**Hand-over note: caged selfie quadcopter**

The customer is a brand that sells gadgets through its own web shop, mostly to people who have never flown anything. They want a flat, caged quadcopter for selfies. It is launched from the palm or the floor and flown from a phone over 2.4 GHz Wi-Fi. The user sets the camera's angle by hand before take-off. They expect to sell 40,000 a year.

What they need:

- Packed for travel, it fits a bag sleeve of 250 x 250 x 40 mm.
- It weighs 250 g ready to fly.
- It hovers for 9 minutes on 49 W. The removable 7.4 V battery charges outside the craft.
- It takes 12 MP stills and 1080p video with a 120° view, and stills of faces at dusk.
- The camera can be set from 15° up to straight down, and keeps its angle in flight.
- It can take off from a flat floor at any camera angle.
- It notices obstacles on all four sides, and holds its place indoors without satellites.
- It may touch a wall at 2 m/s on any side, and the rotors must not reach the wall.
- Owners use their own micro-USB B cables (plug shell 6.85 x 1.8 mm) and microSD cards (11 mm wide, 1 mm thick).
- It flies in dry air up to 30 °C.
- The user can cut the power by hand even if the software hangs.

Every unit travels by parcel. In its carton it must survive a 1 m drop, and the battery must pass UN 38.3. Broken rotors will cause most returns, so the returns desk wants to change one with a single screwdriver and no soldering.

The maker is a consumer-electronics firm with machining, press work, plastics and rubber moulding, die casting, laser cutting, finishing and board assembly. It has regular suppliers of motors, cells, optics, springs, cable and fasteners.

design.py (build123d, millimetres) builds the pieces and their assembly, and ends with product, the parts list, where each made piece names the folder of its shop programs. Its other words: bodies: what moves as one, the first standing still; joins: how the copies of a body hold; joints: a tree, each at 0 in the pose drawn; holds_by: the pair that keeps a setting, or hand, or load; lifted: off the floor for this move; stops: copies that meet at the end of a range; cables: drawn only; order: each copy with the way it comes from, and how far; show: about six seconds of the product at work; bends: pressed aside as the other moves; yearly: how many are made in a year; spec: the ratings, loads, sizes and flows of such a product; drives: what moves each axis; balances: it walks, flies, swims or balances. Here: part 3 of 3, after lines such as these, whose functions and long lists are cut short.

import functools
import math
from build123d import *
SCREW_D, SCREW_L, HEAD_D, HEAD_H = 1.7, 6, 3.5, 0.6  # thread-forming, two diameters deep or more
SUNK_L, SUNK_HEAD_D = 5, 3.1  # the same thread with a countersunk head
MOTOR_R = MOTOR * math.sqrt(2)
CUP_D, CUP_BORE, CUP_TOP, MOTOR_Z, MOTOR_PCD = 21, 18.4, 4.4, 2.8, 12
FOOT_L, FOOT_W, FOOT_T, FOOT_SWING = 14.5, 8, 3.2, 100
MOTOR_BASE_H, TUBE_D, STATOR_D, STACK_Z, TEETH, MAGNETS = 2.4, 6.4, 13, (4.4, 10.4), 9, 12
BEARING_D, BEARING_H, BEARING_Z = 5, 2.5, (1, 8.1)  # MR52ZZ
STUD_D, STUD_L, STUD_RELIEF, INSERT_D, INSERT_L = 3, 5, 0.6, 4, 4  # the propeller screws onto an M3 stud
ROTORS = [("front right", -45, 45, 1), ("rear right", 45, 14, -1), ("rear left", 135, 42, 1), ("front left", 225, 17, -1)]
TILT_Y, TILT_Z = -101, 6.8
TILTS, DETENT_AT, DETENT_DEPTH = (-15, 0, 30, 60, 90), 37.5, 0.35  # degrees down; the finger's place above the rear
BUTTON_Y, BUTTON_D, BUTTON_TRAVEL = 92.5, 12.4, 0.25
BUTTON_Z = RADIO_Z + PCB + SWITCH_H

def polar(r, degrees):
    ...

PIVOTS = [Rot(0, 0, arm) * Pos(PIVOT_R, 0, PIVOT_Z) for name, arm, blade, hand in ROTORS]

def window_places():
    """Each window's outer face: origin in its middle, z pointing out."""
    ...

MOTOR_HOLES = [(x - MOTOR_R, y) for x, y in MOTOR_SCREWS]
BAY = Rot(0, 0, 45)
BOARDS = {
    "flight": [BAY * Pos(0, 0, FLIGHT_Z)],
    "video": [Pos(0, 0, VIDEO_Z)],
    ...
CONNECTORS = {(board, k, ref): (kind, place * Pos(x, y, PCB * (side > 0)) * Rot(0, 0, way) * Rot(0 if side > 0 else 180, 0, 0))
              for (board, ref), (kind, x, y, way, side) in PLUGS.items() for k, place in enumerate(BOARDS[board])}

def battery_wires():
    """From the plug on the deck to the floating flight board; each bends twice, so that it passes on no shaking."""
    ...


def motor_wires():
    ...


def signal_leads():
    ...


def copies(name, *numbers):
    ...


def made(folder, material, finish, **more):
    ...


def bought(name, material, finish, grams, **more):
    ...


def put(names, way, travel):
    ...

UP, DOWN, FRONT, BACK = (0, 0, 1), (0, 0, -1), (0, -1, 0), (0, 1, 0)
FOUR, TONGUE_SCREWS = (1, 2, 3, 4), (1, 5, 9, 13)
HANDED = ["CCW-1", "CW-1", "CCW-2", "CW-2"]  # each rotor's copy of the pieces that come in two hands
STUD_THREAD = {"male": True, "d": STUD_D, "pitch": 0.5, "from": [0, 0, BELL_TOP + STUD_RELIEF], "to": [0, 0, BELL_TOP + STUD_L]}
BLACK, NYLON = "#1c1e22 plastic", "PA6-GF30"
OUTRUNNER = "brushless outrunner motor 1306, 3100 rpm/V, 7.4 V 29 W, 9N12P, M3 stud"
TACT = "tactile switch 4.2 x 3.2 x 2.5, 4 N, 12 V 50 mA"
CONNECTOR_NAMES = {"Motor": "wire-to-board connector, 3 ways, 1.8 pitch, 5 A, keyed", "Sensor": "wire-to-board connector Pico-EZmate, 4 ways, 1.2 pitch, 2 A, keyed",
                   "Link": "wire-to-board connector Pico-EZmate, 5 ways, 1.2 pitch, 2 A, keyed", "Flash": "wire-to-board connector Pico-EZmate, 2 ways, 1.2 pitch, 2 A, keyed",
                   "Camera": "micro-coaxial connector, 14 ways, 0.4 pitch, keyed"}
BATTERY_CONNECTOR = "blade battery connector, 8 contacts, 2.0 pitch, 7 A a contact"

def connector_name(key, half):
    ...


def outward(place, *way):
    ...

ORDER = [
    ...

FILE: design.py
    put(copies("Frame screw", 22, 23), UP, 10),
    {"group": "cage", "steps": [{"put": ["Cage-1"]}, *[put(f"Sensor window-{k + 1}", place.z_dir, 4) for k, place in enumerate(window_places())]]},
    put("@cage", UP, 36),
    put("Power button-1", UP, 5),
    {"group": "cap", "steps": [{"put": ["Rear cap-1"]}, put("Antenna-1", DOWN, 6)]},
    put("@cap", UP, 8),
    *[step for n, copy in zip(FOUR, HANDED) for step in (
        {"group": f"propeller {n}", "steps": [{"put": [f"Propeller {copy}"]}, put(f"Insert {copy}", DOWN, 6)]}, put(f"@propeller {n}", UP, 22))],
    put("Top frame-1", UP, 5),
    put(copies("Frame screw", *range(1, 14)), UP, 8),
    {"group": "stack", "steps": [{"put": ["Cell-1"]}, put("Cell-2", UP, 5)]},
    {"group": "cells", "steps": [{"put": ["Pack board-1"]}, put("Battery socket-1", outward(BAY, 0, 1, 0), 5), put("@stack", outward(BAY, 0, -1, 0), 5)]},
    {"group": "battery", "steps": [{"put": ["Battery case-1"]}, put("@cells", UP, 25), put("Cell pad-1", UP, 5), put("Battery lid-1", UP, 5), put("Lid plate-1", UP, 3)]},
    put("@battery", UP, 27),
]

SOLDERED = {"video": ["USB socket-1", "Card socket-1", "Video processor-1"], "radio": ["Power switch-1"], "pack": ["Battery socket-1", "Cell-1", "Cell-2"]}

product = {
    "name": "Caged selfie quadcopter",
    "yearly": 40000,
    "pieces": {
        "Lower frame": made("lower_frame", NYLON, BLACK),
        "Cage": made("cage", NYLON, BLACK),
        "Top frame": made("top_frame", "aluminium 7075-T6", "#252a35 paint"),
        "Belly cover": made("belly_cover", "PC-ABS", BLACK),
        "Camera cover": made("camera_cover", "PC-ABS", BLACK),
        "Rear cap": made("rear_cap", "PC-ABS", "#23272f plastic"),
        "Power button": made("power_button", "PC", "#d8304a plastic"),
        "Sensor window": made("sensor_window", "PC", "#463f3f plastic"),
        "Sensor hatch": made("sensor_hatch", "PC-ABS", BLACK),
        "Foot": made("foot", "PA6", BLACK),
        "Propeller CCW": made("propeller_ccw", "PA6-GF30", "#1b2029 plastic"),
        "Propeller CW": made("propeller_cw", "PA6-GF30", "#1b2029 plastic"),
        "Camera front": made("camera_front", "PC-ABS", BLACK),
        "Camera back": made("camera_back", "PC-ABS", BLACK),
        "Flash cover": made("flash_cover", "PC", "clear"),
        "Detent finger": made("detent_finger", "PC", "black plastic", flexible=True),
        "Battery case": made("battery_case", "PC-ABS V0", BLACK),
        "Battery lid": made("battery_lid", "PC-ABS V0", BLACK, set=True),
        "Lid plate": made("lid_plate", "aluminium 5052-H32", "#252a35 paint"),
        "Cell pad": made("cell_pad", "foam", "dark grey foam"),
        "Battery pad": made("battery_pad", "foam", "dark grey foam"),  # firm urethane: squeezed by a third, it lifts with 4.5 N
        "Barometer pad": made("barometer_pad", "foam", "dark grey foam"),  # open-celled: it passes the air's pressure, and stops gusts and light
        **{f"{name.capitalize()} board": made(f"{name}_board", "FR4", "green plastic") for name in BOARDS},
        "Motor base": bought(OUTRUNNER, "aluminium", "black paint", 1.4, threads=[{"male": False, "d": 2, "pitch": 0.4, "from": [x, y, 0], "to": [x, y, MOTOR_BASE_H]} for x, y in MOTOR_HOLES]),
        "Motor stator": bought(OUTRUNNER, "steel", "steel", 2.3),
        "Motor winding": bought(OUTRUNNER, "copper", "copper", 1.3),
        "Motor bearing": bought(OUTRUNNER, "steel", "steel", 0.2),
        # Each propeller's drag tightens it: the clockwise motors are bought with a left-hand stud, and listed under the same name
        "Motor bell CCW": bought(OUTRUNNER, "steel", "chrome", 4.6, threads=[STUD_THREAD]),
        "Motor bell CW": bought(OUTRUNNER, "steel", "chrome", 4.6, threads=[{**STUD_THREAD, "left": True}]),
        "Insert CCW": {"bought": "INSERT M3x4"},
        "Insert CW": bought("knurled heat-set insert M3 x 4, left-hand thread", "brass", "brass", 0.19, threads=[{"male": False, "d": STUD_D, "pitch": 0.5, "left": True, "from": [0, 0, 0], "to": [0, 0, -INSERT_L]}]),
        "Motor clip": bought(OUTRUNNER, "steel", "blackened steel", 0.02),
        "Camera module": bought("camera module 12 MP, 120 deg, M7 lens, 3.3 V 0.3 W, with micro-coaxial lead", "glass", "#0b0b10 plastic", 1.6),
        "Flow module": bought("optical-flow and infrared distance sensor module, 3.3 V 0.15 W, with lead", "plastic", "black plastic", 1.4),
        "Antenna": bought("flexible 2.4 GHz antenna, self-adhesive, with U.FL lead", "plastic", "#c08a2e plastic", 0.2),
        "Cell": bought("lithium-polymer pouch cell 943636, 3.7 V 1200 mAh, 20 C", "aluminium", "aluminium", 25),
        "Battery plug": bought(BATTERY_CONNECTOR, "brass", "brass", 0.6),
        "Battery socket": bought(BATTERY_CONNECTOR, "plastic", "black plastic", 0.6),
        "USB socket": bought("micro-USB B socket, reverse type", "steel", "steel", 0.25),
        "Card socket": bought("microSD socket, push-push", "steel", "steel", 0.5),
        "Video processor": bought("video processor chip, 1080p60, BGA-121, 1.2 W", "plastic", "black plastic", 0.3),
        "Heat sink": bought("heat sink 24 x 10 x 9 with adhesive thermal pad", "aluminium", "aluminium", 2.7),
        "Driver sink": bought("heat sink 6 x 6 x 3 with thermal tape", "aluminium", "aluminium", 0.17),
        "Power switch": bought(TACT, "plastic", "steel", 0.05),
        "Switch plunger": bought(TACT, "plastic", "black plastic", 0.01),
        "Emitter shield": bought("light-tight sleeve 5.5 x 3.5 x 6.5, black sponge rubber", "foam", "black foam", 0.03),
        "Cable sleeve": bought("slit strain-relief sleeve 2.8 x 2 x 5", "rubber", "black rubber", 0.02),
        "Grommet": bought("anti-vibration grommet 6 x 3, for 1 mm board", "silicone", "#3060c0 rubber", 0.06),
        **{f"{kind} {half}": bought(name, "plastic", finish, 0.05) for kind, name in CONNECTOR_NAMES.items() for half, finish in (("socket", "#d8d0b8 plastic"), ("plug", "black plastic"))},
        "Frame screw": bought("thread-forming screw 1.7 x 6, wafer head, cross recess", "steel", "blackened steel", 0.13, threads=[{"male": True, "d": SCREW_D, "pitch": -0.55, "from": [0, 0, 0], "to": [0, 0, -SCREW_L]}]),
        "Cover screw": bought("thread-forming screw 1.7 x 5, countersunk, cross recess", "steel", "blackened steel", 0.09, threads=[{"male": True, "d": SCREW_D, "pitch": -0.55, "from": [0, 0, -0.7], "to": [0, 0, -SUNK_L]}]),
        "Motor screw": bought("countersunk screw M2 x 5, cross recess", "steel", "blackened steel", 0.17, threads=[{"male": True, "d": 2, "pitch": 0.4, "from": [0, 0, -1.24], "to": [0, 0, -5]}]),  # these and the motors' studs have a locking patch on the thread
        "Friction ring": {"bought": "ORING 1.5x1"},
        "Foot pin": bought("slotted spring pin 1.5 x 12", "spring steel", "blackened steel", 0.1, flexible=True),
    },
    "bodies": {
        "frame": ["Lower frame-1"],
        **{f"rotor {rotor[0]}": [f"Motor bell {copy}", f"Motor clip-{n}", f"Propeller {copy}", f"Insert {copy}"] for n, rotor, copy in zip(FOUR, ROTORS, HANDED)},
        "camera": ["Camera front-1", "Camera back-1", "Camera module-1", *copies("Flash board", 1, 2), *copies("Flash cover", 1, 2), *copies("Cable sleeve", 1, 2)],
        **{f"foot {rotor[0]}": [f"Foot-{n}", f"Friction ring-{n}"] for n, rotor in zip(FOUR, ROTORS)},
        "button": ["Power button-1", "Switch plunger-1"],  # the button only lies on the plunger, captive under the cap
    },
    "joins": [
        *[[f"Insert {copy}", f"Propeller {copy}", "press"] for copy in HANDED],  # pressed in hot
        *[[f"Foot pin-{n}", "Lower frame-1", "press"] for n in FOUR],
        *[[name, "Lower frame-1", "glue"] for name in copies("Sensor hatch", 1, 2)],
        *[[name, "Cage-1", "glue"] for name in copies("Sensor window", *range(1, 9))],
        *[[f"Emitter shield-{n}", f"Infrared board-{n}", "glue"] for n in FOUR],
        *[[name, "Camera front-1", "glue"] for name in ("Camera back-1", "Camera module-1", *copies("Flash cover", 1, 2), *copies("Flash board", 1, 2), *copies("Cable sleeve", 1, 2))],
        ["Detent finger-1", "Camera cover-1", "glue"],
        ["Battery lid-1", "Battery case-1", "weld"],  # by ultrasound, which melts the lid's energy directors down along the two plain sides
        # These stick by adhesive tape or their own backing
        ["Flow module-1", "Belly cover-1", "glue"], ["Antenna-1", "Rear cap-1", "glue"], ["Heat sink-1", "Video processor-1", "glue"], ["Barometer pad-1", "Lower frame-1", "glue"],
        *[[name, "Flight board-1", "glue"] for name in copies("Driver sink", *FOUR)], ["Battery pad-1", "Lower frame-1", "glue"],
        ["Lid plate-1", "Battery lid-1", "glue"], ["Cell pad-1", "Cell-2", "glue"], ["Cell-1", "Battery case-1", "glue"], ["Cell-2", "Cell-1", "glue"],
        ["Battery case-1", "Lower frame-1", "snap"],
        *[[name, f"{board.capitalize()} board-1", "solder"] for board, names in SOLDERED.items() for name in names],
        *[[connector_name(key, "socket"), f"{key[0].capitalize()} board-{key[1] + 1}", "solder"] for key in CONNECTORS],
    ],
    "joints": [
        *[{"name": f"rotor {name}", "type": "hinge", "on": "frame", "moves": f"rotor {name}", "at": [*polar(MOTOR_R, arm), MOTOR_Z + BEARING_Z[1]], "axis": [0, 0, hand]} for name, arm, blade, hand in ROTORS],
        {"name": "camera tilt", "type": "hinge", "on": "frame", "moves": "camera", "at": [0, TILT_Y, TILT_Z], "axis": [1, 0, 0], "range": [TILTS[0], TILTS[-1]], "holds_by": ["Detent finger-1", "Camera back-1"], "lifted": True},
        *[{"name": f"foot {rotor[0]}", "type": "hinge", "on": "frame", "moves": f"foot {rotor[0]}", "at": place.position, "axis": outward(place, 0, -1, 0), "range": [0, FOOT_SWING], "holds_by": [f"Foot pin-{n}", f"Friction ring-{n}"], "lifted": True}
          for n, rotor, place in zip(FOUR, ROTORS, PIVOTS)],
        {"name": "power button", "type": "slide", "on": "frame", "moves": "button", "at": [0, BUTTON_Y, BUTTON_Z], "axis": [0, 0, -1], "range": [0, BUTTON_TRAVEL], "holds_by": ["Power switch-1", "Switch plunger-1"]},
    ],
    "stops": [
        {"joint": "camera tilt", "at": TILTS[0], "between": ["Camera back-1", "Camera cover-1"]},
        {"joint": "camera tilt", "at": TILTS[-1], "between": ["Camera back-1", "Lower frame-1"]},
        *[{"joint": f"foot {rotor[0]}", "at": FOOT_SWING, "between": [f"Foot-{n}", "Lower frame-1"]} for n, rotor in zip(FOUR, ROTORS)],
        {"joint": "power button", "at": 0, "between": ["Switch plunger-1", "Power switch-1"]},
        {"joint": "power button", "at": BUTTON_TRAVEL, "between": ["Switch plunger-1", "Power switch-1"]},
    ],
    "bends": [["Detent finger-1", "Camera back-1"]],
    # 3.1 mN m/A. Hover: 11,400 rpm, 7 mN m, 2.5 A. Full throttle, at the drivers' current limit: 15,000 rpm, 12 mN m, 4.1 A, and a thrust of 1.7 times the weight.
    "drives": [{"joint": f"rotor {rotor[0]}", "by": [f"Motor stator-{n}", f"Motor bell {copy}"], "rated": 0.008, "peak": 0.012, "speed": 90000, "brake": False} for n, rotor, copy in zip(FOUR, ROTORS, HANDED)],
    "balances": True,
    # Rails
    #   PACK 7.4 V, 6.6 A in hover, 17.1 A peak (20.7 A on a full pack if the drivers didn't limit it): two cells of 24 A, 25 A fuse, protection and thermistor on the pack board,
    #     three contacts of 7 A and three 24 AWG leads a pole to the flight board.
    #   VBAT: PACK behind the flight board's main switch Q4. It feeds all that follows; switched off, the craft draws 10 uA.
    #   AUX 7.4 V 0.6 A behind the flight board's 1.5 A fuse: the thin leads to the flash boards and the video board.
    #   +3V3 0.25 A from the flight board's converter: processor, gyroscope, barometer, bus switch, front and side infrared boards.
    #   +3V3 0.8 A, +1V8 0.15 A and +1V1 0.8 A from the video board's converters, fed by the link lead: video processor, card, camera, radio, flow module, rear infrared board.
    # Loads and inputs
    #   Motors: drivers U2 to U5 (8 A peak each, limited to 4.1), plugs J2 to J5 (5 A), three 24 AWG wires in each arm. DIR is high on U3 and U5, which turn the clockwise rotors.
    #     Each driver reports its speed and its faults, and has a bus branch of its own. No brakes or encoders: the drivers sense back-EMF, and let the rotors coast down.
    #   Infrared boards: flight J6 right, J7 left, J8 front, video J5 rear. Flash boards: flight Q3 behind the time-out U11, the two-way J9, a pair of wires through each trunnion.
    #   Camera: video J2, micro-coaxial lead through the right trunnion and the front and rear ribs. Flow module: video J3. Radio board: video J4.
    #   Power key: radio SW1, video J4 and J1, flight J10, key controller U9. Held for 3 s it closes Q4, or opens it and so cuts the drives, whatever the processor does.
    "cables": [*battery_wires(), *motor_wires(), *signal_leads()],
    "order": ORDER,
    "show": [
        {"move": {"camera tilt": TILTS[-1], **{f"foot {rotor[0]}": FOOT_SWING for rotor in ROTORS}}, "seconds": 1.2},
        {"move": {"camera tilt": TILTS[2]}, "seconds": 0.7},
        {"move": {"power button": BUTTON_TRAVEL}, "seconds": 0.3},
        {"move": {"power button": 0, **{f"rotor {rotor[0]}": 720 for rotor in ROTORS}}, "seconds": 1.2},
        {"move": {f"rotor {rotor[0]}": 4320 for rotor in ROTORS}, "seconds": 2.8, "steady": True},
    ],
    "spec": {"size": [220, 224, 35], "grams": 250, "volts": 7.4, "watts": 49, "run_hours": 0.15},
}
